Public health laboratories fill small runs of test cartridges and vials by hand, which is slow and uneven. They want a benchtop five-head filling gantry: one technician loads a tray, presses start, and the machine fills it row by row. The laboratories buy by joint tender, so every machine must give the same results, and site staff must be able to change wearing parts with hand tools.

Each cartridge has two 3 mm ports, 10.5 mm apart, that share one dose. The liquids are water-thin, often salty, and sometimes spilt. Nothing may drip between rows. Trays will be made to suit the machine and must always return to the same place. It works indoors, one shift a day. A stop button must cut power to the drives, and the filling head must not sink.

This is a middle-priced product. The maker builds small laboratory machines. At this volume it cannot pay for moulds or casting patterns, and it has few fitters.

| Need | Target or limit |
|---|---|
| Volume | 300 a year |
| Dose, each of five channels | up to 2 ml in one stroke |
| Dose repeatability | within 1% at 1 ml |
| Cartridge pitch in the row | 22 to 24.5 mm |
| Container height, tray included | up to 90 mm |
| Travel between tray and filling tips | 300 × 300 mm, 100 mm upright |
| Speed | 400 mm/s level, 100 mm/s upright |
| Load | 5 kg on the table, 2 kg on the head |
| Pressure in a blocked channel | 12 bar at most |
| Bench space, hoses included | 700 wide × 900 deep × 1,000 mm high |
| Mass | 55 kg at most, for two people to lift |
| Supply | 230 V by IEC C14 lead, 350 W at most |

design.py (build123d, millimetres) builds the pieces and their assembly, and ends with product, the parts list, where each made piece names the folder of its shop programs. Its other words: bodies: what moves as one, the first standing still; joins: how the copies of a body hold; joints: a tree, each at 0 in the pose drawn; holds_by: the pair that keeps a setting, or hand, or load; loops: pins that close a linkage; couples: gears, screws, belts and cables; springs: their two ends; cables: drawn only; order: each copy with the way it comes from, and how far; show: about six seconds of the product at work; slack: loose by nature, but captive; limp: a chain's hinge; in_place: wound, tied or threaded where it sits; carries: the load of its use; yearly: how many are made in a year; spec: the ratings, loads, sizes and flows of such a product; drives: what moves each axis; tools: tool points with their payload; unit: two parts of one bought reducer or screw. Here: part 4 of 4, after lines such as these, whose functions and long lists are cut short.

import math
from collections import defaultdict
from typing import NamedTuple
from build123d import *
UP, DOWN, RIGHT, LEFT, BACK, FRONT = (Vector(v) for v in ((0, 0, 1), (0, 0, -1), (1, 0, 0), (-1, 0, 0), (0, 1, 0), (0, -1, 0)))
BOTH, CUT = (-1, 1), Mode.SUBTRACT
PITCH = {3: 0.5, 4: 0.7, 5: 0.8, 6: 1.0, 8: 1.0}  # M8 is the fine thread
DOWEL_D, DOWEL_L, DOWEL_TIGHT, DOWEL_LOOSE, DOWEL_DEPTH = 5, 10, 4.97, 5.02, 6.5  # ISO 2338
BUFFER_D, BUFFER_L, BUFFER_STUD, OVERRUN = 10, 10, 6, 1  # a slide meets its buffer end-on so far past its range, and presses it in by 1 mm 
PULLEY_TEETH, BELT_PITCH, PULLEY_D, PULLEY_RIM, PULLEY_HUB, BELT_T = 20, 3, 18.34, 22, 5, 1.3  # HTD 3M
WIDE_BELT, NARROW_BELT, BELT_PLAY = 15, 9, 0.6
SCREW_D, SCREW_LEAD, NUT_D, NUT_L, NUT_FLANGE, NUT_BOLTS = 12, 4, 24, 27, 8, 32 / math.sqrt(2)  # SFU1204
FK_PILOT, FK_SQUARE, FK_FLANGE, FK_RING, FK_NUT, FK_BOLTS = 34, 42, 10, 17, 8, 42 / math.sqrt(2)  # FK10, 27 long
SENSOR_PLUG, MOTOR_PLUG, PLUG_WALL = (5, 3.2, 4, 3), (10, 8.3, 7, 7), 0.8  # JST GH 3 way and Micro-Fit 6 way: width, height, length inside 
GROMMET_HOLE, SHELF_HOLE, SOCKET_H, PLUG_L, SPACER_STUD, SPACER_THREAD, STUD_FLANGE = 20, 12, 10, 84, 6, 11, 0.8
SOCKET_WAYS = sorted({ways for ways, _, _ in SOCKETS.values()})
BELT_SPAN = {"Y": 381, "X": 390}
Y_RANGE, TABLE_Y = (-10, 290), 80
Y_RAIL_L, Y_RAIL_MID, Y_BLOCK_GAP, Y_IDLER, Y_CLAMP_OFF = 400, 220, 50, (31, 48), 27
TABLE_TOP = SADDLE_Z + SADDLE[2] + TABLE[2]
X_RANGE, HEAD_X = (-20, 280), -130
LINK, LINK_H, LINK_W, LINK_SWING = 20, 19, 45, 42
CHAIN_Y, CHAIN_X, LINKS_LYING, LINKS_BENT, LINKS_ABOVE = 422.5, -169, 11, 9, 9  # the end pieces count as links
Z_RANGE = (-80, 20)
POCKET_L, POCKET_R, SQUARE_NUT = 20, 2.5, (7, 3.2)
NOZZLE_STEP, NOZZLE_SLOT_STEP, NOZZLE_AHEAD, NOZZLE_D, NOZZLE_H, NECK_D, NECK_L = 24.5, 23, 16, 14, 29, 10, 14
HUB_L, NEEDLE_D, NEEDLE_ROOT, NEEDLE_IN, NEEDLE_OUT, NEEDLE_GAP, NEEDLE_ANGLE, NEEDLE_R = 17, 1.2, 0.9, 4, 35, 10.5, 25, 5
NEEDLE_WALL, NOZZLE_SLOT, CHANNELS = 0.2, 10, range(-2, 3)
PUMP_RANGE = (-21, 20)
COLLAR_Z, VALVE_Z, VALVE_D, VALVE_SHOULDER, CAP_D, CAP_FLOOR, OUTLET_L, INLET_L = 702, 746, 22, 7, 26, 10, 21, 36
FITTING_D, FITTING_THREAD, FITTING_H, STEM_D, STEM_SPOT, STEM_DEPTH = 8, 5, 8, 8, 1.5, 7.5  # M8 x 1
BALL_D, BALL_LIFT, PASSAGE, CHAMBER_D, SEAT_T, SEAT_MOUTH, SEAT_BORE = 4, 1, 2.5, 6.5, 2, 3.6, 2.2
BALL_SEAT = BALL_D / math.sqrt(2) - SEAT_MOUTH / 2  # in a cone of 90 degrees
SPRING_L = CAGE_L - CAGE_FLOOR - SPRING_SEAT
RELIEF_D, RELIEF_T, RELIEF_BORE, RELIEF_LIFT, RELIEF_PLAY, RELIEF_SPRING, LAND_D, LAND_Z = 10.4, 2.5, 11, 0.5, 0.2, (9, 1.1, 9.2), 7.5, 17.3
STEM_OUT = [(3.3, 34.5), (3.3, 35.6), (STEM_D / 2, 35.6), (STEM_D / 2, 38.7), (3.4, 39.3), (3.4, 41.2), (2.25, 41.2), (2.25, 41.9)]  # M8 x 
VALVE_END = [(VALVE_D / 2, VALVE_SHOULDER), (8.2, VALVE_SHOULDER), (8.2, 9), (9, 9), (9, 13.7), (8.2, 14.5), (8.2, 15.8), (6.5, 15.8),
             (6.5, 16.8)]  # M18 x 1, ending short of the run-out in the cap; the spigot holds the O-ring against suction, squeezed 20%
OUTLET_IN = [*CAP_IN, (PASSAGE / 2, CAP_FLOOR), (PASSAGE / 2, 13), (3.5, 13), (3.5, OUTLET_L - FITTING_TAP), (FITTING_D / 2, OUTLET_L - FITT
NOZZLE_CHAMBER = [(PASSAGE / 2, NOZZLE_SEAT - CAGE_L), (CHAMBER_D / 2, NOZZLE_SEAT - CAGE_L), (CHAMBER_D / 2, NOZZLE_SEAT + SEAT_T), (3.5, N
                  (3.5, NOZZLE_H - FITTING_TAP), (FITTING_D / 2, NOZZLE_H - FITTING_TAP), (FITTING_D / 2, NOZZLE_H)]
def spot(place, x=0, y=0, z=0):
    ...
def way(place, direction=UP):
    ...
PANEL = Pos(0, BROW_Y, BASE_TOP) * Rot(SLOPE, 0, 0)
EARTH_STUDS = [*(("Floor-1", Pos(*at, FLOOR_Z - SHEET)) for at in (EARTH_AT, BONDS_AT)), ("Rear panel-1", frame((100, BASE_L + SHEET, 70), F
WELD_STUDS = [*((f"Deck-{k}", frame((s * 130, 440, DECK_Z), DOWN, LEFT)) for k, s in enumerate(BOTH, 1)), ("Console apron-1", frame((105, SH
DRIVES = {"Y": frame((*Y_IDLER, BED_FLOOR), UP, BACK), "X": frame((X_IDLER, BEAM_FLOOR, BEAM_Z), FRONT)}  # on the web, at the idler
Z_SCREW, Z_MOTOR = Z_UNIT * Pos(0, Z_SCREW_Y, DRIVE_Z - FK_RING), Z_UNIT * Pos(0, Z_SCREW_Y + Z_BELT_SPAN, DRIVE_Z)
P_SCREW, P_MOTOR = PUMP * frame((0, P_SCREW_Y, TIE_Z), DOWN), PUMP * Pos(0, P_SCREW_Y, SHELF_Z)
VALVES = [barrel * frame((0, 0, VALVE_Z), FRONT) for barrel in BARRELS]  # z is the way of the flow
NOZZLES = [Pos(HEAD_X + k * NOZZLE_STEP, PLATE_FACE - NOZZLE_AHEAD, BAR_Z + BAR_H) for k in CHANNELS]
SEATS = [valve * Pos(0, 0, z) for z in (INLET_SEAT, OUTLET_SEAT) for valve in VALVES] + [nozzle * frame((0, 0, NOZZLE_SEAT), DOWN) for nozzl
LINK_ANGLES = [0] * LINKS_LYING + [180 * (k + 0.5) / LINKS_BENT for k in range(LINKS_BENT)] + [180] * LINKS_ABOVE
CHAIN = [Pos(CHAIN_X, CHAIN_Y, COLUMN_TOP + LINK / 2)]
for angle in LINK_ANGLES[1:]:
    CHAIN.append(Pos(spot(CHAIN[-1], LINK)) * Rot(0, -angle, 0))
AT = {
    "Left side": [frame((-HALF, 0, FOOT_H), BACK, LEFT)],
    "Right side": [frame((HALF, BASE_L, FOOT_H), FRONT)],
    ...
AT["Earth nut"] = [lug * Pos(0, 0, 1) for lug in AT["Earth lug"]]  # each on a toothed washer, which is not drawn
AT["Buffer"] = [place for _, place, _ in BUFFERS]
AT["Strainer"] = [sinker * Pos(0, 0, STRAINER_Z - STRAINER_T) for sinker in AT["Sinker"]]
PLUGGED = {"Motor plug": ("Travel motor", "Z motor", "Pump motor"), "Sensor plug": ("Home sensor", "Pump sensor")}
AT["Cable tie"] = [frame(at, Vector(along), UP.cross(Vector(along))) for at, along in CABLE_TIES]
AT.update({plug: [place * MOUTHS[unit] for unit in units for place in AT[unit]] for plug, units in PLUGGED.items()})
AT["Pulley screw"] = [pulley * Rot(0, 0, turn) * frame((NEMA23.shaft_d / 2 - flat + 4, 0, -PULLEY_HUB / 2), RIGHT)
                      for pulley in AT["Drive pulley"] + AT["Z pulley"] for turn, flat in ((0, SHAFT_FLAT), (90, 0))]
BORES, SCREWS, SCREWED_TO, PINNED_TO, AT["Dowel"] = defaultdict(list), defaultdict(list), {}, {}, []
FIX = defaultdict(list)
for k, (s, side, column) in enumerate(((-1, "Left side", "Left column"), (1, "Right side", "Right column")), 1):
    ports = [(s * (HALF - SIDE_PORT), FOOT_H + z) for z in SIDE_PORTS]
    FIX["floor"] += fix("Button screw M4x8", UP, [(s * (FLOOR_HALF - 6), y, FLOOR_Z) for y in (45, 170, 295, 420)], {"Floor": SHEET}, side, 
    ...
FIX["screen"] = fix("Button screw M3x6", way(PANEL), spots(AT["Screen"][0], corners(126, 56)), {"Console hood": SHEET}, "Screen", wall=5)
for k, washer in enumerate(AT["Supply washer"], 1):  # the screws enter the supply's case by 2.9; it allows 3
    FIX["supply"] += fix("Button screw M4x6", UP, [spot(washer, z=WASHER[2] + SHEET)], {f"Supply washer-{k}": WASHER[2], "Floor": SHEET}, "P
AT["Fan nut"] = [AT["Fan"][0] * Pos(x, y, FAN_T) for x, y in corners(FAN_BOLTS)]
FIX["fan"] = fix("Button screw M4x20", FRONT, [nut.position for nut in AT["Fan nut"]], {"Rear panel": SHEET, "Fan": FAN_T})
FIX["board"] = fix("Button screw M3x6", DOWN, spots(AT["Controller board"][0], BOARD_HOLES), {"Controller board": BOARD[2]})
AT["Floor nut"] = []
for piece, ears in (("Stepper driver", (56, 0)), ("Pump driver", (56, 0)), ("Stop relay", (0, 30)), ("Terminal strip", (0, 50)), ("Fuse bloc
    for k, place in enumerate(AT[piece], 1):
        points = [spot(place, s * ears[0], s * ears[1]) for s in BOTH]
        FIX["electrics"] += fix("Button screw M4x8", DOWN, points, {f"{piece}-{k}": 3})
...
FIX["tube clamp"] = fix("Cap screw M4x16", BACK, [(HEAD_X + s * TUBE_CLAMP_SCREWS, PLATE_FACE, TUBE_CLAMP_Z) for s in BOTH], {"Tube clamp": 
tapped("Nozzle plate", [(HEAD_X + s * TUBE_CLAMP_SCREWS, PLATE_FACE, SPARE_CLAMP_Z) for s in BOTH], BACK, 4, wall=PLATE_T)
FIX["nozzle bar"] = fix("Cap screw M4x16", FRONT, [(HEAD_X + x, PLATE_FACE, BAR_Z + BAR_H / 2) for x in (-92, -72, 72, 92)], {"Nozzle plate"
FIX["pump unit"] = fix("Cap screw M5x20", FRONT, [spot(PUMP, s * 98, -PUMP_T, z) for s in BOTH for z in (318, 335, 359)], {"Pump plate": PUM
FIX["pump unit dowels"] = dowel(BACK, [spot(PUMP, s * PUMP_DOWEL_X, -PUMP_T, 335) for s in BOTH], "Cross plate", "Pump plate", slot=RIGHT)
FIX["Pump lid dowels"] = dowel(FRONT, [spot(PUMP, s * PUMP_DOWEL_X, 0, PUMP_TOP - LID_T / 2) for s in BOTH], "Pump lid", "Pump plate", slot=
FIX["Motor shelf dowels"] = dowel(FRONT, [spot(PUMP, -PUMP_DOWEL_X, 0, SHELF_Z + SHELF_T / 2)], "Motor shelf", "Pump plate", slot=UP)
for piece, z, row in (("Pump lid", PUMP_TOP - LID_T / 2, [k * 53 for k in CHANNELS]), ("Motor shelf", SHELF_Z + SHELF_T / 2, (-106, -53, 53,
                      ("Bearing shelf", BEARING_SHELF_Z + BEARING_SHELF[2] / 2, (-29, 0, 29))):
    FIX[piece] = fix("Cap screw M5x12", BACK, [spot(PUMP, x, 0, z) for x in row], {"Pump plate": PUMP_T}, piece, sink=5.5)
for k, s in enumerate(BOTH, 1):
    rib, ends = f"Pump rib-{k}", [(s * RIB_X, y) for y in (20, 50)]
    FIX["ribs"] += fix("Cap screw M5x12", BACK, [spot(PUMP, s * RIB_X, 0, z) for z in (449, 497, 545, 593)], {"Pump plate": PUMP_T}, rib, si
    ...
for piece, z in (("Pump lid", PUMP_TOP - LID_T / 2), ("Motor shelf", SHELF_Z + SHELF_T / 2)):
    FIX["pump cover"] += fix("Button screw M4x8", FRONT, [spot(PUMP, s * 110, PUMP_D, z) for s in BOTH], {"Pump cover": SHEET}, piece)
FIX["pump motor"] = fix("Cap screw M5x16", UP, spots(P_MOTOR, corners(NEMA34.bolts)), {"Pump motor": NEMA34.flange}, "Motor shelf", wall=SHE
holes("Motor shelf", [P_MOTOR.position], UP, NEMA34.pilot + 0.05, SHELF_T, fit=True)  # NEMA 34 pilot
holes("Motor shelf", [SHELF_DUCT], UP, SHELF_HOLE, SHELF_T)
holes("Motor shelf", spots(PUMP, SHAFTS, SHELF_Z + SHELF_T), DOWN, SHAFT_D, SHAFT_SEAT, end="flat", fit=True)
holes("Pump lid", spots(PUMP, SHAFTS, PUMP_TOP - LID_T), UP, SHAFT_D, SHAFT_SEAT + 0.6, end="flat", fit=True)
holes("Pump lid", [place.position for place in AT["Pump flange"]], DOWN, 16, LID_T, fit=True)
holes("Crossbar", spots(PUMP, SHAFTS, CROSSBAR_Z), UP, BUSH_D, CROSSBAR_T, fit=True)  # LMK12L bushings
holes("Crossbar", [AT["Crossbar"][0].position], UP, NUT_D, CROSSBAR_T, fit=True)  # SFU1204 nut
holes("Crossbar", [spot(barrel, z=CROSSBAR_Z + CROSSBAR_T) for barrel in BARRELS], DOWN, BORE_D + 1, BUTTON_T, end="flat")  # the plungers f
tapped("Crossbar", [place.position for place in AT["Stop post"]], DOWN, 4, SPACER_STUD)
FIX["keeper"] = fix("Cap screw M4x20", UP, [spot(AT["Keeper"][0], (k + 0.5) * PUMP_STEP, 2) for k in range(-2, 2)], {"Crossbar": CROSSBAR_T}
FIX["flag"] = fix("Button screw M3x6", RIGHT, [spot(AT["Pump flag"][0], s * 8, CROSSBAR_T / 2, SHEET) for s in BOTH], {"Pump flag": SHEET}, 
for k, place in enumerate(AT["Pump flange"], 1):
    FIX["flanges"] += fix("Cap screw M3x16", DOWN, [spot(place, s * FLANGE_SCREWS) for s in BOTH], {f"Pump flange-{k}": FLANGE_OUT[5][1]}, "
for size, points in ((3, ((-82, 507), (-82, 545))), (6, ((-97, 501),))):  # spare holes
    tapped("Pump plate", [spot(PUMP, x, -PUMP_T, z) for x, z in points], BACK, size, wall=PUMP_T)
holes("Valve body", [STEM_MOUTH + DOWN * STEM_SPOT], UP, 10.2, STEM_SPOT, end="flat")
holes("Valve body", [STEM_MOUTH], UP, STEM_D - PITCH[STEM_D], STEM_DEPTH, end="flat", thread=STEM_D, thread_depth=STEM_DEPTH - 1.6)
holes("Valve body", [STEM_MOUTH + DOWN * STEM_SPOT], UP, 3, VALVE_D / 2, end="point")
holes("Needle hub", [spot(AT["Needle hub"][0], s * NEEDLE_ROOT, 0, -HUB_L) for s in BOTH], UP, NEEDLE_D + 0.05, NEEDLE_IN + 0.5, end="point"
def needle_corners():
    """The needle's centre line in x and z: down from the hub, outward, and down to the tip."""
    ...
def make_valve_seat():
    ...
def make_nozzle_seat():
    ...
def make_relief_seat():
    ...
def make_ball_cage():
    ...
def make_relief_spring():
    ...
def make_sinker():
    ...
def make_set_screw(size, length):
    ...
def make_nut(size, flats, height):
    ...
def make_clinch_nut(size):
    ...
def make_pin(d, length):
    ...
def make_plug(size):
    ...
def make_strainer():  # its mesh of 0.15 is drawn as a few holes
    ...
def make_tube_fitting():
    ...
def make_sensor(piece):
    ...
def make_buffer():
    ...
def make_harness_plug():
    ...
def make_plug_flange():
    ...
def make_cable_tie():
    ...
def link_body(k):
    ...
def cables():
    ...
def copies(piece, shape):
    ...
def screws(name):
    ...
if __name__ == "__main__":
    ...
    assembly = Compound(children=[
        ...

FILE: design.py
        *copies("Ball cage", make_ball_cage()),  # Ball cage
        *copies("Valve seat", make_valve_seat()),  # Valve seat
        *copies("Nozzle seat", make_nozzle_seat()),  # Nozzle seat
        *copies("Relief seat", make_relief_seat()),  # Relief seat
        *copies("Relief spring", make_relief_spring()),  # Relief spring
        *copies("Tube fitting", make_tube_fitting()),  # Tube fitting
        *copies("Sinker", make_sinker()),  # Sinker
        *copies("Strainer", make_strainer()),  # Strainer
        *copies("Harness plug", make_harness_plug()),  # Harness plug
        *copies("Harness plug", make_plug_flange()),  # Plug flange
        *copies("Cable tie", make_cable_tie()),  # Cable tie
        *copies("Home sensor", make_sensor("Home sensor")),  # Home sensor
        *copies("Pump sensor", make_sensor("Pump sensor")),  # Pump sensor
        *copies("Sensor plug", make_plug(SENSOR_PLUG)),  # Sensor plug
        *copies("Motor plug", make_plug(MOTOR_PLUG)),  # Motor plug
        *copies("Dowel", make_pin(DOWEL_D, DOWEL_L)),  # Dowel
        *copies("Earth nut", make_nut(4, 7, 3.2)),  # Earth nut
        *copies("Buffer", make_buffer()),  # Buffer
        *copies("Pulley screw", make_set_screw(3, 4)),  # Pulley screw
        *copies("Fan nut", make_nut(4, 7, 3.2)),  # Fan nut
        *copies("Floor nut", make_clinch_nut(4)),  # Floor nut
        *screws("Button screw M3x6"),  # Button screw M3x6
        *screws("Button screw M4x6"),  # Button screw M4x6
        *screws("Button screw M4x8"),  # Button screw M4x8
        *screws("Button screw M4x10"),  # Button screw M4x10
        *screws("Button screw M4x12"),  # Button screw M4x12
        *screws("Button screw M4x20"),  # Button screw M4x20
        *screws("Button screw M5x16"),  # Button screw M5x16
        *screws("Cap screw M3x8"),  # Cap screw M3x8
        *screws("Cap screw M3x12"),  # Cap screw M3x12
        *screws("Cap screw M3x16"),  # Cap screw M3x16
        *screws("Cap screw M3x40"),  # Cap screw M3x40
        *screws("Cap screw M4x12"),  # Cap screw M4x12
        *screws("Cap screw M4x16"),  # Cap screw M4x16
        *screws("Cap screw M4x20"),  # Cap screw M4x20
        *screws("Cap screw M4x30"),  # Cap screw M4x30
        *screws("Cap screw M5x12"),  # Cap screw M5x12
        *screws("Cap screw M5x16"),  # Cap screw M5x16
        *screws("Cap screw M5x20"),  # Cap screw M5x20
        *screws("Cap screw M6x14"),  # Cap screw M6x14
    ])

for piece, like in (("Screen glass", "Screen"), ("Stop knob", "Stop switch"), ("Rocker", "Rocker frame"), ("Travel rotor", "Travel motor"), ("Z rotor", "Z motor"), ("Pump rotor", "Pump motor"),
                    ("Support ring", "Screw support"), ("Idler bearing ring", "Idler bearing"), ("End bearing ring", "End bearing"), ("Plug flange", "Harness plug"), ("Fuse jumper", "Fuse block")):
    AT[piece] = AT[like]


def every(*pieces):
    return [f"{piece}-{k + 1}" for piece in pieces for k in range(len(AT[piece]))]


def some(piece, *numbers):
    return [f"{piece}-{k}" for k in numbers]


def put(what, side=None, travel=0):
    return {"put": what if isinstance(what, list) else [what], **({"from": side, "travel": travel} if travel else {})}


def group(name, *steps):
    return {"group": name, "steps": list(steps)}


def moving(*names):
    """A body: these copies, and the screws and dowels that go into them."""
    return [*names, *(fastener for fastener, into in (SCREWED_TO | PINNED_TO).items() if into in names)]


def made(material, finish, *pieces):
    return {piece: {"folder": piece.lower().replace(" ", "_"), "material": material, "finish": finish, **({"threads": THREADS[piece]} if piece in THREADS else {})} for piece in pieces}


def thread(male, d, pitch, start, end):
    return {"male": male, "d": d, "pitch": pitch, "from": [0, 0, start], "to": [0, 0, end]}

def bought(piece, name, finish, material, grams, *threads):
    listed = [{"male": False, "d": b.thread, "pitch": PITCH[b.thread], "from": b.at, "to": b.at + b.way * b.thread_depth} for b in BORES[piece] if b.thread] + list(threads)
    return {piece: {"bought": name, "finish": finish, "material": material, "grams": grams, **({"threads": listed} if listed else {})}}


def earthing(k):
    return [put(f"{piece}-{k}", way(AT["Earth lug"][k - 1]), 20) for piece in ("Earth lug", "Earth nut")]


def set_screws(pulley):
    return [put(f"Pulley screw-{k}", way(AT["Pulley screw"][k - 1]), 30) for k in (2 * pulley - 1, 2 * pulley)]


def plug_in(plug, k):
    return put(f"{plug}-{k}", way(AT[plug][k - 1]), 10)


def belt_drive_steps(k, axis):
    up, along = way(DRIVES[axis]), way(DRIVES[axis], RIGHT)
    bearing = lambda n: put([f"Idler bearing-{n}", f"Idler bearing ring-{n}"], up, 25)
    return [group(axis + " motor", put([f"Travel motor-{k}", f"Travel rotor-{k}"]), *([put("Motor gasket-1", up, 30)] if axis == "Y" else []), put(f"Drive pulley-{k}", up, 30), *set_screws(k)),
            put(f"@{axis} motor", -up, 110), *FIX[axis + " motor"], plug_in("Motor plug", k),
            group(axis + " wheel", put(f"Idler-{k}"), bearing(2 * k - 1), put(f"Idler spacer-{k}", up, 25), bearing(2 * k), put(f"Idler axle-{k}", -up, 25), put(f"Idler clip-{k}", -along, 20)),
            put(f"@{axis} wheel", up, 70), put(f"Tension block-{k}", -up, 90), put(f"Axle nut-{k}", -up, 80),
            {"put": [f"{axis} belt-1"], "in_place": "wound"},  # an endless belt, slipped over the slackened wheels
            put(f"Home sensor-{k}", up, 50), *FIX[f"Home sensor-{k}"], plug_in("Sensor plug", k),
            put(f"Belt clamp-{k}", up, 50), put(f"{axis} carriage-1", up, 50), *FIX[axis + " carriage"], *FIX[axis + " clamp"]]


def pump_steps(k):
    return [group(f"pump {k}", put(f"Valve body-{k}"), put(f"Stem seal-{k}", DOWN, 20), put(f"Pump collar-{k}", DOWN, 20),
                  *(put(f"{piece}-{k}", BACK, 25) for piece in ("Ball cage", "Check spring", "Check ball", "Cap seal", "Relief seat", "Relief spring", "Inlet cap")),
                  put(f"Valve seat-{k}", FRONT, 25), *(put(f"{piece}-{k + 5}", FRONT, 25) for piece in ("Check ball", "Check spring", "Ball cage", "Cap seal")), put(f"Outlet cap-{k}", FRONT, 20),
                  put(f"Tube fitting-{k}", FRONT, 15), put(f"Barrel seal-{k}", DOWN, 30), put([f"Barrel-{k}", f"Plunger-{k}"], DOWN, 30), put(f"Pump flange-{k}", DOWN, 90)),
            put(f"@pump {k}", UP, 200)]


def nozzle_steps(k):
    return [group(f"needles {k}", put(f"Needle hub-{k}"), put(some("Needle", 2 * k - 1, 2 * k), DOWN, 10), put(f"Hub seal-{k}", UP, 15)),
            group(f"nozzle {k}", put(f"Nozzle body-{k}"), *(put(f"{piece}-{k + 10}", UP, 25) for piece in ("Ball cage", "Check spring", "Check ball")),
                  put(f"Nozzle seat-{k}", UP, 25), put(f"Tube fitting-{k + 5}", UP, 15)),
            put(f"@nozzle {k}", UP, 40), put(f"Nozzle screw-{k}", FRONT, 20), put(f"@needles {k}", DOWN, 15)]


def traverse(start, end):
    """X moves in steps of two chain pitches: with each, the chain's bend rolls on by one link."""
    bend = lambda k: LINK_ANGLES[max(k, 0)] - LINK_ANGLES[max(k - 1, 0)]
    hinges = [k for k in CHAIN_HINGES if k not in (LINKS_LYING + LINKS_BENT - 3, LINKS_LYING + LINKS_BENT - 1)]
    step = 1 if end > start else -1
    return [{"move": {"X": 2 * LINK * n, **{f"chain {k}": bend(k - n) - bend(k) for k in hinges}}, "seconds": 0.14, "steady": True} for n in range(start + step, end + step, step)]


def dose():
    lift = lambda inlet, outlet: {f"ball {k + 1}": BALL_LIFT * (inlet if k < len(CHANNELS) else outlet) for k in range(len(SEATS))}
    strokes = [(lift(1, 0), {"Z": -55, "P": -10}), (lift(0, 1), {"P": 10}), (lift(1, 0), {"Z": 0, "P": 0})]  # draw, give 1 ml, draw again
    return [*(step for valves, stroke in strokes for step in ({"move": valves, "seconds": 0.05}, {"move": stroke, "seconds": 0.7})), {"move": lift(0, 0), "seconds": 0.05}]


CHAIN_HINGES = range(LINKS_LYING - 1, len(CHAIN) - 1)
SILVER, BRIGHT, STEEL, BLACK, LIGHT = "anodised aluminium", "aluminium", "stainless steel", "black plastic", "#d3d5d9 paint"
NEMA23_NAME, BRAKED_NAME = "stepper motor NEMA 23 x 76, 1.9 N m 2.8 A, with shaft seal and socket", "stepper motor NEMA 23 x 56, 1.2 N m 2.8 A, with 24 V power-off brake and socket"
NEMA34_NAME, CHAIN_NAME = "closed-loop stepper motor NEMA 34, 4.5 N m 4 A, with encoder and socket", "drag chain 15 x 36, pitch 20, R28, with end brackets"
SCREEN_NAME, STOP_NAME, ROCKER_NAME = "touch screen 4.3 inch 24 V 3 W, RS-485", "emergency stop button 22 mm, latching, NC 24 V 3 A", "rocker switch KCD4, two poles, 250 V 16 A"
PAIR_NAME, SUPPORT_NAME, D_SUB_NAME = "lapped zirconia barrel and plunger, bore 8", "ball screw support bearing unit FK10", "in-line D-sub 15 plug and socket with hoods"
FUSES_NAME = "blade fuse block, six separate ways, 32 V 30 A, with fuses and a five-way jumper bar"
THREADS = {"Valve body": [thread(True, 18, 1, s * VALVE_END[5][1], s * VALVE_END[3][1]) for s in BOTH], "Inlet cap": [thread(False, 18, 1, 0, 8.4)],
           "Outlet cap": [thread(False, 18, 1, 0, 8.4), thread(False, FITTING_D, 1, OUTLET_L, OUTLET_IN[-2][1])], "Needle hub": [thread(True, 6, 1, 8.5, 1.5)],
           "Nozzle body": [thread(False, 6, 1, 2 - NECK_L, -3.8), thread(False, FITTING_D, 1, NOZZLE_H, NOZZLE_CHAMBER[-2][1])], "Pump collar": [thread(True, STEM_D, 1, STEM_OUT[3][1], STEM_OUT[2][1])]}
DEGREES_PER_MM = {"belt": -360 / (PULLEY_TEETH * BELT_PITCH), "screw": -360 / SCREW_LEAD}
BOARD_SOCKETS = every(*(f"Socket {ways} way" for ways in SOCKET_WAYS))

product = {
    "name": "Benchtop five-head filling gantry",
    "yearly": 300,
    "pieces": {
        **made("aluminium 6063-T6", SILVER, "Left side", "Right side", "Left column", "Right column", "Beam", "X cover", "Y bed", "Y cover", "Z body", "Z cover", "Motor housing"),
        **made("aluminium 6063-T6", BRIGHT, "Cross member", "Console post", "Chain bracket", "Pump rib"),
        **made("aluminium 6061-T6", BRIGHT, "Y carriage", "Saddle plate", "Belt clamp", "Tension block", "End stop", "Idler spacer", "Cross plate", "X carriage", "Z drive plate", "Z slider", "Nozzle plate",
               "Tube clamp", "Nozzle bar", "Pump plate", "Pump lid", "Motor shelf", "Bearing shelf", "Tie rod", "Crossbar"),
        **made("aluminium 6061-T6", "grey anodised aluminium", "Z cap", "Z foot"),
        **made("PVC", "#0b5fc0 plastic", "Side strip", "Top strip"),
        **made("steel DC01", LIGHT, "Console hood", "Console cheek", "Console apron", "Rear panel"),
        **made("aluminium 5052-H32", "#0a3f8c paint", "Pump cover"),
        **made("galvanised steel DX51D", "zinc steel", "Floor"),
        **made("mild steel S235", "zinc steel", "Nut bar"),
        **made("stainless steel 304", STEEL, "Deck", "Y end plate", "Column cap", "Housing floor", "Z motor plate", "Keeper", "Pump flag", "Check spring", "Relief spring"),
        **made("alloy steel 42CrMo4", "blackened steel", "Idler axle"),  # bar bought quenched and tempered: 200 MPa at the motor's stall
        **made("stainless steel 316", STEEL, "Pump flange", "Pump collar", "Valve body", "Outlet cap", "Inlet cap", "Ball cage", "Nozzle body", "Needle hub", "Needle", "Sinker"),
        **made("PTFE", "white plastic", "Valve seat", "Relief seat", "Nozzle seat"),
        **made("phenolic laminate", "#7d3a1c plastic", "Table", "Locator"),
        **made("FR4", "green plastic", "Controller board"),
        **{name: {"bought": ("ISO4762 " if name.startswith("Cap") else "ISO7380 ") + name.split()[-1], "finish": "zinc steel"} for name in SCREWS},
        **{piece: {"bought": name} for piece, name in {
            "Pulley screw": "ISO4026 M3x4", "Nozzle screw": "ISO4026 M4x16", "Axle nut": "ISO4032 M5", "Earth nut": "ISO4032 M4", "Fan nut": "ISO4032 M4",
            "Floor nut": "CLINCH M4", "Foot nut": "CLINCH M6", "Standoff": "STANDOFF M3x10", "Earth stud": "STUD M4x12", "Flag pin": "ISO2338 4x12", "Dowel": "ISO2338 5x10",
            "Idler clip": "DIN6799 4", "Idler bearing": "BEARING 695", "Idler bearing ring": "BEARING 695", "End bearing": "BEARING 608", "End bearing ring": "BEARING 608"}.items()},
        "Check ball": {"bought": "BALL 4", "material": "stainless steel 316"},
        **{piece: {"bought": "ORING " + size, "material": "rubber FKM"} for piece, size in (("Cap seal", "13x1.5"), ("Barrel seal", "9x1.5"), ("Stem seal", "4.5x1"), ("Hub seal", "4.5x1"))},
        **bought("Supply washer", "washer DIN 7349 M4", "zinc steel", "steel", 1.2),
        **bought("Deck seal", "polyurethane sealant", "#55585c plastic", "rubber", 5),
        **bought("Strainer", "rimmed filter disc 10 x 2, mesh 0.15", STEEL, "stainless steel 316", 0.5),
        **bought("Hole plug", "blanking plug for a 14 mm hole in a 3 mm wall", "black rubber", "rubber", 0.7),
        **bought("Cable tie", "cable tie 2.5 x 100", "#55585c plastic", "PA6", 0.15),
        **bought("Nozzle nut", "square nut DIN 557 M4, A2", STEEL, "stainless steel 304", 0.9, thread(False, 4, 0.7, 0, SQUARE_NUT[1])),
        **bought("Spacer", "hexagon spacer M4 x 30, male-female", "zinc steel", "steel", 10, thread(True, 4, 0.7, 0, -SPACER_STUD)),
        **bought("Stop post", "hexagon spacer M4 x 16, male-female", "zinc steel", "steel", 5, thread(True, 4, 0.7, 0, -SPACER_STUD)),
        **bought("Tray pin", "grooved pin ISO 8745 6 x 20, A1", STEEL, "stainless steel 303", 4.4),  # its ridges bite into the laminate; they are not drawn
        **bought("Weld stud", "weld stud ISO 13918 PT M4 x 8, A2, for earthing", STEEL, "stainless steel 304", 1, thread(True, 4, 0.7, 8, STUD_FLANGE)),
        **bought("Foot", "rubber foot 28 x 15 with M6 stud", "black rubber", "rubber", 16, thread(True, 6, 1, 0, 10)),
        **bought("Buffer", "polyurethane buffer 10 x 10, 90 Shore A, with M4 stud", "black rubber", "rubber", 2, thread(True, 4, 0.7, 0, -BUFFER_STUD)),
        **bought("Grommet", "cable bush for a 20 mm hole", "black rubber", "rubber", 1), **bought("Shelf grommet", "cable bush for a 12 mm hole", "black rubber", "rubber", 1),
        **bought("Column grommet", "cable bush for a 20 mm hole in a 3 mm wall", "black rubber", "rubber", 1),
        **bought("Base grommet", "cable bush for a 28 mm hole, 30 long", "black rubber", "rubber", 5), **bought("Beam grommet", "cable bush for a 28 mm hole", "black rubber", "rubber", 1),
        **bought("Y rail", "linear guide MGN15C", "steel", "steel", 400), **bought("Y block", "linear guide MGN15C", "steel", "steel", 59),
        **bought("X rail", "linear guide MGN12C x 420", "steel", "steel", 263), **bought("X block", "linear guide MGN12C x 420", "steel", "steel", 34),
        **bought("Z rail", "linear guide MGN12C x 190", "steel", "steel", 122), **bought("Z block", "linear guide MGN12C x 190", "steel", "steel", 34),
        **bought("Travel motor", NEMA23_NAME, "black paint", "steel", 830), **bought("Travel rotor", NEMA23_NAME, "steel", "steel", 220),
        **bought("Motor gasket", "self-adhesive ring 38 x 26 of closed-cell silicone foam, 0.8 thick", "black rubber", "rubber", 0.2),  # drawn as squeezed, to 0.4
        **bought("Z motor", BRAKED_NAME, "black paint", "steel", 880), **bought("Z rotor", BRAKED_NAME, "steel", "steel", 170),
        **bought("Pump motor", NEMA34_NAME, "black paint", "steel", 2000), **bought("Pump rotor", NEMA34_NAME, "steel", "steel", 550),
        **{piece: entry for name, belt, grams in (("Drive pulley", WIDE_BELT, 12), ("Z pulley", NARROW_BELT, 9)) for piece, entry in bought(
            name, f"toothed pulley HTD 20-3M-{belt}, bore 8", BRIGHT, "aluminium", grams,
            *({"male": False, "d": 3, "pitch": 0.5, "from": side * 8 + DOWN * PULLEY_HUB / 2, "to": side * 4 + DOWN * PULLEY_HUB / 2} for side in (RIGHT, BACK))).items()},
        **bought("Idler", "toothed idler HTD 20-3M-15, bore 13 for two 695 bearings", BRIGHT, "aluminium", 6),
        **bought("Y belt", "toothed belt HTD 822-3M-15", "black rubber", "rubber", 30), **bought("X belt", "toothed belt HTD 840-3M-15", "black rubber", "rubber", 31),
        **bought("Z belt", "toothed belt HTD 210-3M-9", "black rubber", "rubber", 5),
        **bought("Z ball screw", "ball screw SFU1204 x 304", "steel", "steel", 235, thread(True, 10, 1, FK_RING + FK_NUT + 1, FK_RING - 2)), **bought("Z ball nut", "ball screw SFU1204 x 304", "steel", "steel", 115),
        **bought("Pump ball screw", "ball screw SFU1204 x 185", "steel", "steel", 130, thread(True, 10, 1, FK_RING + FK_NUT + 1, FK_RING - 2)), **bought("Pump ball nut", "ball screw SFU1204 x 185", "steel", "steel", 115),
        **bought("Screw support", SUPPORT_NAME, "blackened steel", "steel", 185), **bought("Support ring", SUPPORT_NAME, "steel", "steel", 35),
        **bought("Lock nut", "bearing lock nut RN10, M10 x 1, with its locking screw", "blackened steel", "steel", 10, thread(False, 10, 1, 0, FK_NUT)),
        **bought("Coupling", "jaw coupling 40 x 66 with clamp hubs, bores 14 and 8", BRIGHT, "aluminium", 170),
        **bought("Guide shaft", "hardened and ground shaft 12 h6 x 244", "chrome", "hardened shaft steel", 216),
        **bought("Ball bushing", "flanged linear ball bearing LMK12LUU", "steel", "steel", 105),
        **bought("Barrel", PAIR_NAME, "#e6e4dc plastic", "ceramic", 108), **bought("Plunger", PAIR_NAME, "white plastic", "ceramic", 35),
        **bought("Tube fitting", "compression fitting M8 x 1 for 4 mm tube, with seal", STEEL, "stainless steel 316", 5, thread(True, FITTING_D, 1, 0, -FITTING_THREAD)),
        **bought("Chain link", CHAIN_NAME, BLACK, "PA6", 6), **bought("Chain foot", CHAIN_NAME, BLACK, "PA6", 8), **bought("Chain head", CHAIN_NAME, BLACK, "PA6", 8),
        **bought("Screen", SCREEN_NAME, "#33363b plastic", "ABS", 200), **bought("Screen glass", SCREEN_NAME, "#9a9cc0 plastic", "glass", 15),
        **bought("Push button", "stainless push button 22 mm, NO 24 V 2 A", STEEL, "stainless steel 304", 30, thread(True, 22, 1, 0, -20)),
        **bought("Stop switch", STOP_NAME, "#e08a14 plastic", "PA6", 30, thread(True, 22, 1, 0, -16)), **bought("Stop knob", STOP_NAME, "#b01218 plastic", "PA6", 8),
        **bought("Panel nut", "panel nut M22 x 1", "zinc steel", "steel", 5, thread(False, 22, 1, 0, 3)),
        **bought("Rocker frame", ROCKER_NAME, BLACK, "PA6", 12), **bought("Rocker", ROCKER_NAME, "#d8180f plastic", "PC", 2),
        **bought("Mains inlet", "mains inlet IEC C14 250 V 6 A with T4A fuse and filter, snap-in", BLACK, "PA6", 60),
        **bought("Home sensor", "slotted optical sensor, 6 mm gap, 5 V 15 mA, socket below", BLACK, "PBT-GF30", 3),
        **bought("Pump sensor", "slotted optical sensor, 6 mm gap, 5 V 15 mA, socket at the side", BLACK, "PBT-GF30", 3),
        **bought("Sensor plug", "latching plug JST GH 3 way, 1 A", "white plastic", "PA6", 0.1), **bought("Motor plug", "latching plug Micro-Fit 6 way, 5 A", BLACK, "PA6", 1.3),
        **bought("Fan", "fan 60 x 15, 24 V 2 W", BLACK, "PBT-GF30", 35),
        **bought("Power supply", "power supply 230 V to 24 V 14.6 A, 350 W", BRIGHT, "aluminium", 760),
        **bought("Stepper driver", "stepper driver DM542, 24 V 4.2 A, with alarm output", BLACK, "aluminium", 230),
        **bought("Pump driver", "closed-loop stepper driver CL57, 24 V 7 A, with alarm output", BLACK, "aluminium", 280),
        **bought("Stop relay", "power relay, two poles 25 A, coil 24 V 2 W", BLACK, "PBT-GF30", 90),
        **bought("Terminal strip", "terminal strip, eight bridged ways, 25 A", BLACK, "PBT-GF30", 70),
        **bought("Fuse block", FUSES_NAME, BLACK, "PBT-GF30", 75), **bought("Fuse jumper", FUSES_NAME, "copper", "copper", 3),
        **bought("Earth lug", "ring terminal M4 for the earth wires", "zinc steel", "copper", 1),
        **bought("Harness plug", D_SUB_NAME, BLACK, "ABS", 42.5), **bought("Plug flange", D_SUB_NAME, "zinc steel", "steel", 2.5),
        **{piece: entry for ways in SOCKET_WAYS for piece, entry in bought(f"Socket {ways} way", f"keyed header JST XH {ways} way with plug, 3 A", "white plastic", "PA6", 0.3 * ways).items()},
    },
    "bodies": {
        "frame": ["Left side-1"],
        "table": moving(*every("Y carriage", "Y block", "Saddle plate", "Table", "Locator", "Tray pin"), "Belt clamp-1"),
        "carriage": moving(*every("X carriage", "X block", "Z body", "Z cover", "Z cap", "Z foot", "Motor housing", "Housing floor", "Z drive plate", "Z motor plate", "Spacer", "Z rail", "Z motor", "Z belt", "Chain bracket", "Chain head"),
                           "Belt clamp-2", "Screw support-1", "End bearing-1", "Home sensor-3", "Sensor plug-3", "Motor plug-3", "Grommet-2", *every("Buffer")[4:]),
        "head": moving(*every("Z slider", "Z block", "Z ball nut", "Flag pin", "Nozzle plate", "Tube clamp", "Nozzle bar", "Nozzle body", "Nozzle nut", "Nozzle screw", "Needle hub", "Hub seal", "Needle"),
                       *every("Tube fitting")[5:], *every("Nozzle seat"), *every("Check spring")[10:], *every("Ball cage")[10:]),
        "plungers": moving(*every("Crossbar", "Pump ball nut", "Ball bushing", "Stop post", "Keeper", "Pump flag", "Plunger")),
        **{f"{axis} rotor": [f"Travel rotor-{k}", f"Drive pulley-{k}", *some("Pulley screw", 2 * k - 1, 2 * k)] for k, axis in enumerate(DRIVES, 1)},
        **{f"{axis} idler": [f"Idler-{k}", *some("Idler bearing", 2 * k - 1, 2 * k)] for k, axis in enumerate(DRIVES, 1)},
        "Z rotor": ["Z rotor-1", "Z pulley-1", *some("Pulley screw", 5, 6)],
        "Z screw": ["Z ball screw-1", "Z pulley-2", *some("Pulley screw", 7, 8), "Support ring-1", "Lock nut-1", "End bearing ring-1"],
        "P rotor": ["Pump rotor-1", "Coupling-1", "Pump ball screw-1", "Support ring-2", "Lock nut-2", "End bearing ring-2"],
        **{link_body(k): [f"Chain link-{k}"] for k in CHAIN_HINGES},
        **{f"ball {k + 1}": [f"Check ball-{k + 1}"] for k in range(len(SEATS))},
        **{f"relief {k}": [copy] for k, copy in enumerate(every("Relief seat"), 1)},
        "harness plug": every("Harness plug", "Plug flange"),
    },
    "joins": [
        *([f"Console cheek-{k}", other, "weld"] for k in (1, 2) for other in ("Console hood-1", "Console apron-1")),  # TIG, ground flush
        *([copy, "Floor-1", "press"] for copy in every("Floor nut", "Foot nut", "Standoff")),  # self-clinching, like the earth studs; teeth and flush heads are not drawn
        *([stud, panel, "press"] for stud, (panel, _) in zip(every("Earth stud"), EARTH_STUDS)),
        *([stud, panel, "weld"] for stud, (panel, _) in zip(every("Weld stud"), WELD_STUDS)),  # by capacitor discharge, which leaves no mark outside
        *([copy, "Controller board-1", "solder"] for copy in BOARD_SOCKETS),
        *([a, b, "linked"] for a, b in zip(every("Chain foot", "Chain link"), every("Chain link")[:LINKS_LYING - 2])),  # hinged like the rest, but they never lift off the beam
        ["Rocker frame-1", "Console apron-1", "snap"], ["Mains inlet-1", "Rear panel-1", "snap"],
        ["Grommet-1", "Beam-1", "press"], ["Grommet-2", "Motor housing-1", "press"], ["Column grommet-1", "Left column-1", "snap"],  # in the thin wall it holds by its lip
        ["Base grommet-1", "Left side-1", "press"], ["Beam grommet-1", "Left column-1", "press"], ["Shelf grommet-1", "Motor shelf-1", "press"],
        *([pin, "Table-1", "press"] for pin in every("Tray pin")), ["Flag pin-1", "Z slider-1", "press"],
        *([pin, piece, "press"] for pin, piece in PINNED_TO.items()),
        *([seal, deck, "glue"] for seal, deck in zip(every("Deck seal"), every("Deck"))),
        *([a, b, "press"] for a, b in zip(every("Valve seat", "Nozzle seat", "Strainer"), every("Valve body", "Nozzle body", "Sinker"))),
        *([a, b, "snap"] for plug, units in PLUGGED.items() for a, b in zip(every(plug), every(*units))),
        *([plug, "Left column-1" if place.position.X < 0 else "Right column-1", "snap"] for plug, place in zip(every("Hole plug"), AT["Hole plug"])),
        *([f"Idler bearing-{k}", f"Idler-{(k + 1) // 2}", "press"] for k in range(1, 5)),  # these and the end bearings also get retaining compound
        ["End bearing-1", "Z foot-1", "press"], ["End bearing-2", "Pump lid-1", "press"],
        ["Coupling-1", "Pump rotor-1", "clamp"], ["Coupling-1", "Pump ball screw-1", "clamp"],
        ["Motor gasket-1", "Travel motor-1", "glue"],
        *([f"Barrel-{k}", f"{end}-{k}", "glue"] for k in range(1, 6) for end in ("Pump flange", "Pump collar")),  # toughened epoxy, cured in a jig that turns the valve to the front and squeezes the barrel's O-ring
        *([f"Needle-{k}", f"Needle hub-{(k + 1) // 2}", "weld"] for k in range(1, 11)),  # by pulsed laser, without filler
    ],
    "joints": [
        {"name": "Y", "type": "slide", "on": "frame", "moves": "table", "at": spot(AT["Y block"][0], Y_BLOCK_GAP / 2, 0, 7.5), "axis": BACK, "range": Y_RANGE},
        {"name": "X", "type": "slide", "on": "frame", "moves": "carriage", "at": AT["X carriage"][0].position, "axis": RIGHT, "range": X_RANGE},
        {"name": "Z", "type": "slide", "on": "carriage", "moves": "head", "at": spot(AT["Z block"][0], 0, 0, 5.5), "axis": UP, "range": Z_RANGE},
        {"name": "P", "type": "slide", "on": "frame", "moves": "plungers", "at": AT["Crossbar"][0].position, "axis": UP, "range": PUMP_RANGE},
        *({"name": f"{axis} {wheel}", "type": "hinge", "on": "frame", "moves": f"{axis} {wheel}", "at": spot(DRIVES[axis], x, 0, z), "axis": way(DRIVES[axis])}
          for axis in DRIVES for wheel, x, z in (("rotor", BELT_SPAN[axis], -10), ("idler", 0, 10))),
        *({"name": name, "type": "hinge", "on": on, "moves": name, "at": place.position, "axis": UP}
          for name, on, place in (("Z rotor", "carriage", Z_MOTOR), ("Z screw", "carriage", Z_SCREW), ("P rotor", "frame", P_SCREW))),
        *({"name": f"chain {k}", "type": "hinge", "on": link_body(k - 1), "moves": link_body(k), "at": CHAIN[k].position, "axis": FRONT, "limp": True,
           "range": [swing + LINK_ANGLES[k - 1] - LINK_ANGLES[k] for swing in (0, LINK_SWING)]} for k in CHAIN_HINGES),
        *({"name": f"ball {k + 1}", "type": "slide", "on": "frame" if k < 10 else "head", "moves": f"ball {k + 1}", "at": spot(seat, z=BALL_SEAT), "axis": way(seat), "range": [0, BALL_LIFT], "holds_by": "load"}
          for k, seat in enumerate(SEATS)),  # the flow lifts a ball against its spring, as far as the step in its cage
        *({"name": f"relief {k}", "type": "slide", "on": "frame", "moves": f"relief {k}", "at": spring.position, "axis": way(spring), "range": [0, RELIEF_LIFT], "holds_by": "load"}
          for k, spring in enumerate(AT["Relief spring"], 1)),
        {"name": "harness plug", "type": "hinge", "on": "frame", "moves": "harness plug", "at": AT["Harness plug"][0].position, "axis": way(AT["Harness plug"][0], RIGHT), "slack": True},  # it dangles on its lead
    ],
    "loops": [{"between": [link_body(CHAIN_HINGES[-1]), "carriage"], "at": CHAIN[-1].position, "axis": FRONT}],

    "couples": [
        # The belt clamp is no wheel: it ties a straight run of the belt to the slide, 60 mm a turn
        *({"follows": f"{axis} rotor", "drive": axis, "ratio": DEGREES_PER_MM["belt"], "between": [f"Drive pulley-{k}", f"Belt clamp-{k}"], "belt": f"{axis} belt-1"} for k, axis in enumerate(DRIVES, 1)),
        *({"follows": f"{axis} idler", "drive": f"{axis} rotor", "between": [f"Idler-{k}", f"Drive pulley-{k}"], "belt": f"{axis} belt-1"} for k, axis in enumerate(DRIVES, 1)),
        {"follows": "Z screw", "drive": "Z", "ratio": DEGREES_PER_MM["screw"], "between": ["Z ball screw-1", "Z ball nut-1"], "unit": True},
        {"follows": "Z rotor", "drive": "Z screw", "between": ["Z pulley-1", "Z pulley-2"], "belt": "Z belt-1"},
        {"follows": "P rotor", "drive": "P", "ratio": DEGREES_PER_MM["screw"], "between": ["Pump ball screw-1", "Pump ball nut-1"], "unit": True},
    ],
    "springs": [*({"copy": f"Check spring-{k}", "from": ["frame" if k <= 10 else "head", spot(spring, z=SPRING_L)], "to": [f"ball {k}", spring.position]} for k, spring in enumerate(AT["Check spring"], 1)),
                *({"copy": f"Relief spring-{k}", "from": ["frame", spot(spring, z=RELIEF_SPRING[2])], "to": [f"relief {k}", spring.position]} for k, spring in enumerate(AT["Relief spring"], 1))],
    "drives": [
        *({"joint": axis, "by": [f"Travel motor-{k}", f"Travel rotor-{k}"], "rated": 90, "peak": 170, "speed": 400} for k, axis in enumerate(DRIVES, 1)),  # 0.9 N m at 400 rpm, 60 mm a turn
        {"joint": "Z", "by": ["Z motor-1", "Z rotor-1"], "rated": 350, "peak": 1000, "speed": 100, "brake": True},  # 0.25 N m at 1500 rpm, 4 mm a turn
        {"joint": "P", "by": ["Pump motor-1", "Pump rotor-1"], "rated": 1500, "peak": 2500, "speed": 30},  # 0.2 ml a turn and 2 ml a stroke in each channel
    ],
    # At 3 m/s2 with full payload, Y needs 25 N, X 27 N and Z 51 N besides its rotor's inertia; P needs 165 N at 6 bar, and 265 N with all five relief valves open. The drivers' current sets the peaks.
    "tools": [{"on": "Nozzle bar-1", "at": spot(NOZZLES[2], z=-NECK_L - HUB_L - NEEDLE_OUT), "payload_kg": 2}, {"on": "Table-1", "at": [0, TABLE_Y, TABLE_TOP], "payload_kg": 5}],
    # 230 V, 2 A: fused and filtered inlet, both poles of the rocker, power supply.
    # Earth: inlet, a stud in the floor, supply. A second stud in the floor has a wire to the rear panel, to each deck and to the console.
    # 24 V logic, 0.6 A: supply, fuse 1 (2 A), controller board (5 V, 0.2 A from its regulator), and from there the screen with its RS-485 pair.
    # 24 V drives, 12 A at most: supply (14.6 A), stop relay (25 A), the jumper bar, fuses 2 to 5 (4 A) for the four drivers and fuse 6 (2 A) for the fan and the board's rail lead.
    # The wires ahead of the fuses have 2.5 mm2; 0 V returns by the terminal strip.
    # Stop button: it feeds the relay's coil and the Z brake through the relay's own second pole, which only the reset button bridges. Without that feed the board's
    # transistors also disable all drivers. Reset charges the drivers through 15 ohms before the relay closes; a rail that stays up after a stop shows a welded contact.
    # Y and X motors, 2.8 A: drivers 1 and 2; four cores of 0.5 mm2, for X up the left column. Z motor, 2.8 A: driver 3, through the drag chain.
    # Z brake, 0.2 A: its own lead from socket "brake". The board opens it once the Z driver holds; it grips on a stop, on an alarm and whenever the drivers are disabled.
    # Pump motor and its encoder: pump driver, set to 1.6 A of the motor's 4 A, which gives the 2500 N; two leads out of the column's back, the encoder's with the in-line plug.
    # The encoder's screen is earthed at the motor's plug. Each driver's alarm returns to the board by its six-way socket.
    # Home sensors of Y, X and Z, both pump sensors, reset and start: each has its own lead to a keyed socket on the board. The stop's lead has the only five-way plug, on its outer pins.
    # Every motor and sensor lead ends in a latching plug that passes the bushes on its way: the harness is laid before the base is closed, and the units are plugged in as they are fitted.
    # Leads are tied behind each grommet and to both ends of the chain, and the hoses are pushed over their barbs; these ties and overlaps are not drawn
    "cables": cables(),
    "order": [  # set screws, axle nuts, posts, buffers, the pumps' stems and all screws in rails, blocks, motors and moving parts go in with medium thread locker
        put("Left side-1"), put("Right side-1", RIGHT, 40), put("Cross member-1", FRONT, 40), put("Cross member-2", BACK, 120), *FIX["members"],
        group("Y module", put("Y bed-1"), put("Y rail-1", UP, 40), *FIX["Y rail-1"], put(every("Y block"), FRONT, 140),
              put(every("End stop"), UP, 40), *FIX["end stops"], put("Buffer-1", BACK, 10), put("Buffer-2", FRONT, 10)),
        put("@Y module", UP, 40), *FIX["bed"], *belt_drive_steps(1, "Y"), *FIX["Y tension"],
        group("controller", put("Controller board-1"), put(BOARD_SOCKETS, UP, 15)),
        group("electrics", put("Floor-1"), put([*every("Floor nut", "Standoff"), *some("Earth stud", 1, 2)], DOWN, 20), put(every("Foot nut"), UP, 20), put(every("Foot"), DOWN, 20),
              put(every("Power supply", "Stepper driver", "Pump driver", "Stop relay", "Terminal strip", "Fuse block", "Fuse jumper"), UP, 30), put(every("Supply washer"), DOWN, 20), *FIX["supply"], *FIX["electrics"],
              *earthing(1), *earthing(2), put("@controller", UP, 30), *FIX["board"]),
        put("@electrics", DOWN, 120), *FIX["floor"],
        put(every("Nut bar"), BACK, 140),
        *(group(column, put(column + "-1"), *FIX[column + " dowels"], put(f"Buffer-{k}", side, 20)) for k, column, side in ((3, "Left column", RIGHT), (4, "Right column", LEFT))),
        put("@Left column", LEFT, 40), *FIX["Left column"], put("Column grommet-1", BACK, 20), put("Base grommet-1", RIGHT, 40),
        group("X module", put("Beam-1"), *FIX["beam dowels"], put(every("X rail"), FRONT, 50), *FIX["X rail-1"], *FIX["X rail-2"], put(every("X block"), LEFT, 150),
              put("Grommet-1", UP, 20), *belt_drive_steps(2, "X")),
        put("@X module", RIGHT, 40), put("@Right column", RIGHT, 40), *FIX["Right column"], *FIX["beam"], *FIX["X tension"], put("Beam grommet-1", RIGHT, 20),
        put(every("Hole plug")[:6], LEFT, 20), put(every("Hole plug")[6:], RIGHT, 20), put(every("Column cap"), UP, 20), *FIX["column caps"],
        put("Cross plate-1", BACK, 30), *FIX["cross plate"], *FIX["pump unit dowels"], put("X cover-1", FRONT, 30), *FIX["X cover"],
        *(step for k in (1, 2) for step in (group(f"deck {k}", put(f"Deck-{k}"), put(f"Weld stud-{k}", DOWN, 20), *earthing(3 + k)), put(f"@deck {k}", BACK, 480))),
        put(every("Side strip", "Top strip"), FRONT, 480), put(every("Console post"), FRONT, 110), *FIX["posts"],
        group("rear panel", put("Rear panel-1"), put("Earth stud-3", BACK, 20), *earthing(3),
              put("Mains inlet-1", BACK, 50), put("Fan-1", FRONT, 30), *FIX["fan"], put(every("Fan nut"), FRONT, 20)),
        put("@rear panel", BACK, 60), *FIX["rear panel"],
        group("console", put("Console hood-1"), put("Console cheek-1", LEFT, 20), put("Console cheek-2", RIGHT, 20), put("Console apron-1", DOWN, 40), put("Weld stud-3", BACK, 110), *earthing(6),
              put(every("Screen", "Screen glass"), way(PANEL), 40), *FIX["screen"], put(every("Push button"), way(PANEL), 50), put(every("Stop switch", "Stop knob"), way(PANEL), 50),
              put(every("Panel nut"), -way(PANEL), 50), put(every("Rocker frame", "Rocker"), FRONT, 40)),
        put("@console", FRONT, 120), *FIX["console"], {"put": every("Deck seal"), "in_place": "poured"},
        put("Y end plate-1", FRONT, 20), put("Y end plate-2", BACK, 20), *FIX["Y bed ends"], put("Y cover-1", UP, 40), *FIX["Y cover ends"],
        put("Saddle plate-1", UP, 20), *FIX["saddle"], put("Table-1", UP, 20), *FIX["table"], put(every("Locator", "Tray pin"), UP, 20), *FIX["locators"],
        group("Z guide", put("Z body-1"), put("Z rail-1", FRONT, 60), *FIX["Z rail-1"], put(every("Z block"), UP, 160), put("Home sensor-3", FRONT, 60), *FIX["Home sensor-3"], plug_in("Sensor plug", 3)),
        *FIX["Z body dowels"], put("@Z guide", FRONT, 60), *FIX["Z body"],
        group("Z bearing", put("Z drive plate-1"), *FIX["Z drive dowels"], put(["Screw support-1", "Support ring-1"], DOWN, 40), *FIX["Z support"], put(some("Buffer", 7, 8), DOWN, 20)),
        group("Z drive", put(every("Z ball screw", "Z ball nut")), put("Z slider-1", UP, 180), *FIX["Z nut"], put("Flag pin-1", BACK, 15),
              put("@Z bearing", UP, 70), put("Lock nut-1", UP, 35), put("Z pulley-2", UP, 30), *set_screws(4)),
        put("@Z drive", FRONT, 80), *FIX["Z drive plate"], *FIX["slider"],
        group("Z foot", put("Z foot-1"), put(["End bearing-1", "End bearing ring-1"], UP, 30), put(every("Spacer"), UP, 20), put(some("Buffer", 5, 6), UP, 20)), put("@Z foot", DOWN, 50), *FIX["Z foot"],
        group("Z motor", put("Z motor plate-1"), put(every("Z motor", "Z rotor"), DOWN, 40), *FIX["Z motor"], put("Z pulley-1", UP, 30), *set_screws(3)),
        put("@Z motor", UP, 140), {"put": ["Z belt-1"], "in_place": "wound"},  # the endless belt goes on while the motor plate is still loose
        *FIX["Z motor plate"], plug_in("Motor plug", 3), put("Z cap-1", UP, 30), *FIX["Z cap"],
        group("housing", put("Motor housing-1"), put("Housing floor-1", DOWN, 20), *FIX["housing floor"], put("Grommet-2", BACK, 20)), put("@housing", BACK, 80), *FIX["housing"],
        put("Z cover-1", FRONT, 40), *FIX["Z cover"], put("Chain bracket-1", BACK, 30), *FIX["chain bracket"],
        put("Chain foot-1", UP, 30), *FIX["chain foot"], *({"put": [link], "in_place": "opened"} for link in every("Chain link", "Chain head")), *FIX["chain head"],  # the chain comes as one length
        group("head", put("Nozzle plate-1"), put("Nozzle bar-1", FRONT, 20), *FIX["nozzle bar"], put(every("Nozzle nut"), UP, 20), *(step for k in range(1, 6) for step in nozzle_steps(k))),
        put("@head", FRONT, 40), *FIX["nozzle plate"], put("Tube clamp-1", FRONT, 40), *FIX["tube clamp"],
        group("thrust bearing", put("Bearing shelf-1"), put(["Screw support-2", "Support ring-2"], UP, 30), *FIX["Pump support"], put(every("Tie rod"), UP, 20), *FIX["tie rods"]),
        group("pump drive", put(every("Pump ball screw", "Pump ball nut")), put("Crossbar-1", UP, 80), *FIX["Pump nut"], put(every("Ball bushing"), UP, 60), *FIX["bushings"],
              put(every("Stop post"), UP, 20), put("Pump flag-1", LEFT, 20), *FIX["flag"], put("@thrust bearing", DOWN, 190), put("Lock nut-2", DOWN, 50), put("Coupling-1", DOWN, 40)),
        group("pump lid", put("Pump lid-1"), *FIX["Pump lid dowels"], put(["End bearing-2", "End bearing ring-2"], DOWN, 20)),
        group("pump front", put("Pump plate-1"), put(every("Pump sensor"), BACK, 20), *FIX["Pump sensor-1"], *FIX["Pump sensor-2"]),
        group("pump unit", put("Motor shelf-1"), *FIX["Motor shelf dowels"], put("Shelf grommet-1", DOWN, 20), put(every("Pump rib"), UP, 20), *FIX["rib feet"],
              put(every("Pump motor", "Pump rotor"), DOWN, 120), *FIX["pump motor"], put("@pump drive", UP, 240), put(every("Guide shaft"), UP, 260), put("@pump lid", UP, 30), *FIX["lid"],
              put("@pump front", FRONT, 40), *FIX["Motor shelf"], *FIX["Pump lid"], *FIX["ribs"], *FIX["Bearing shelf"],
              *(step for k in range(1, 6) for step in pump_steps(k)), *FIX["flanges"], put("Keeper-1", BACK, 40), *FIX["keeper"]),
        put("@pump unit", BACK, 60), *FIX["pump unit"], {"put": some("Sensor plug", 4, 5), "path": [RIGHT * 8, BACK * 16, LEFT * 24, BACK * 100]}, plug_in("Motor plug", 4), put("Pump cover-1", BACK, 130), *FIX["pump cover"],
        put(every("Harness plug", "Plug flange"), BACK, 100), {"put": every("Cable tie"), "in_place": "tied"},
        *(step for k in range(1, 6) for step in (group(f"sinker {k}", put(f"Sinker-{k}"), put(f"Strainer-{k}", FRONT, 25)), put(f"@sinker {k}", UP, 40))),
    ],
    "show": [{"move": {"Y": 180}, "seconds": 0.7}, *traverse(0, 2), *dose(), *traverse(2, 5), *dose(), *traverse(5, 7), {"move": {"Y": 0}, "seconds": 0.7}, *traverse(7, 0)],
    "carries": [{"on": ["Table-1"], "newtons": 50}],
    "spec": {
        "grams": 40000,
        "volts": 230, "watts": 350,
        "flows": [{"of": "water", "bar": 3, "in": spot(VALVES[2], z=1 - VALVE_SHOULDER - INLET_L), "out": spot(VALVES[2], z=VALVE_SHOULDER + OUTLET_L + 2),
                   "open": {"ball 3": BALL_LIFT, "ball 8": BALL_LIFT}, "shut": {"ball 3": 0, "ball 8": 0}},
                  {"of": "water", "bar": 10, "in": spot(VALVES[2]), "out": spot(VALVES[2], z=1 - VALVE_SHOULDER - INLET_L), "open": {"relief 3": RELIEF_LIFT}, "shut": {"relief 3": 0}},
                  {"of": "water", "bar": 3, "in": spot(NOZZLES[2], z=NOZZLE_H + 2), "out": spot(AT["Needle"][4], needle_corners()[-1][0], 0, needle_corners()[-1][1] + 1),
                   "open": {"ball 13": BALL_LIFT}, "shut": {"ball 13": 0}}],
    },
}
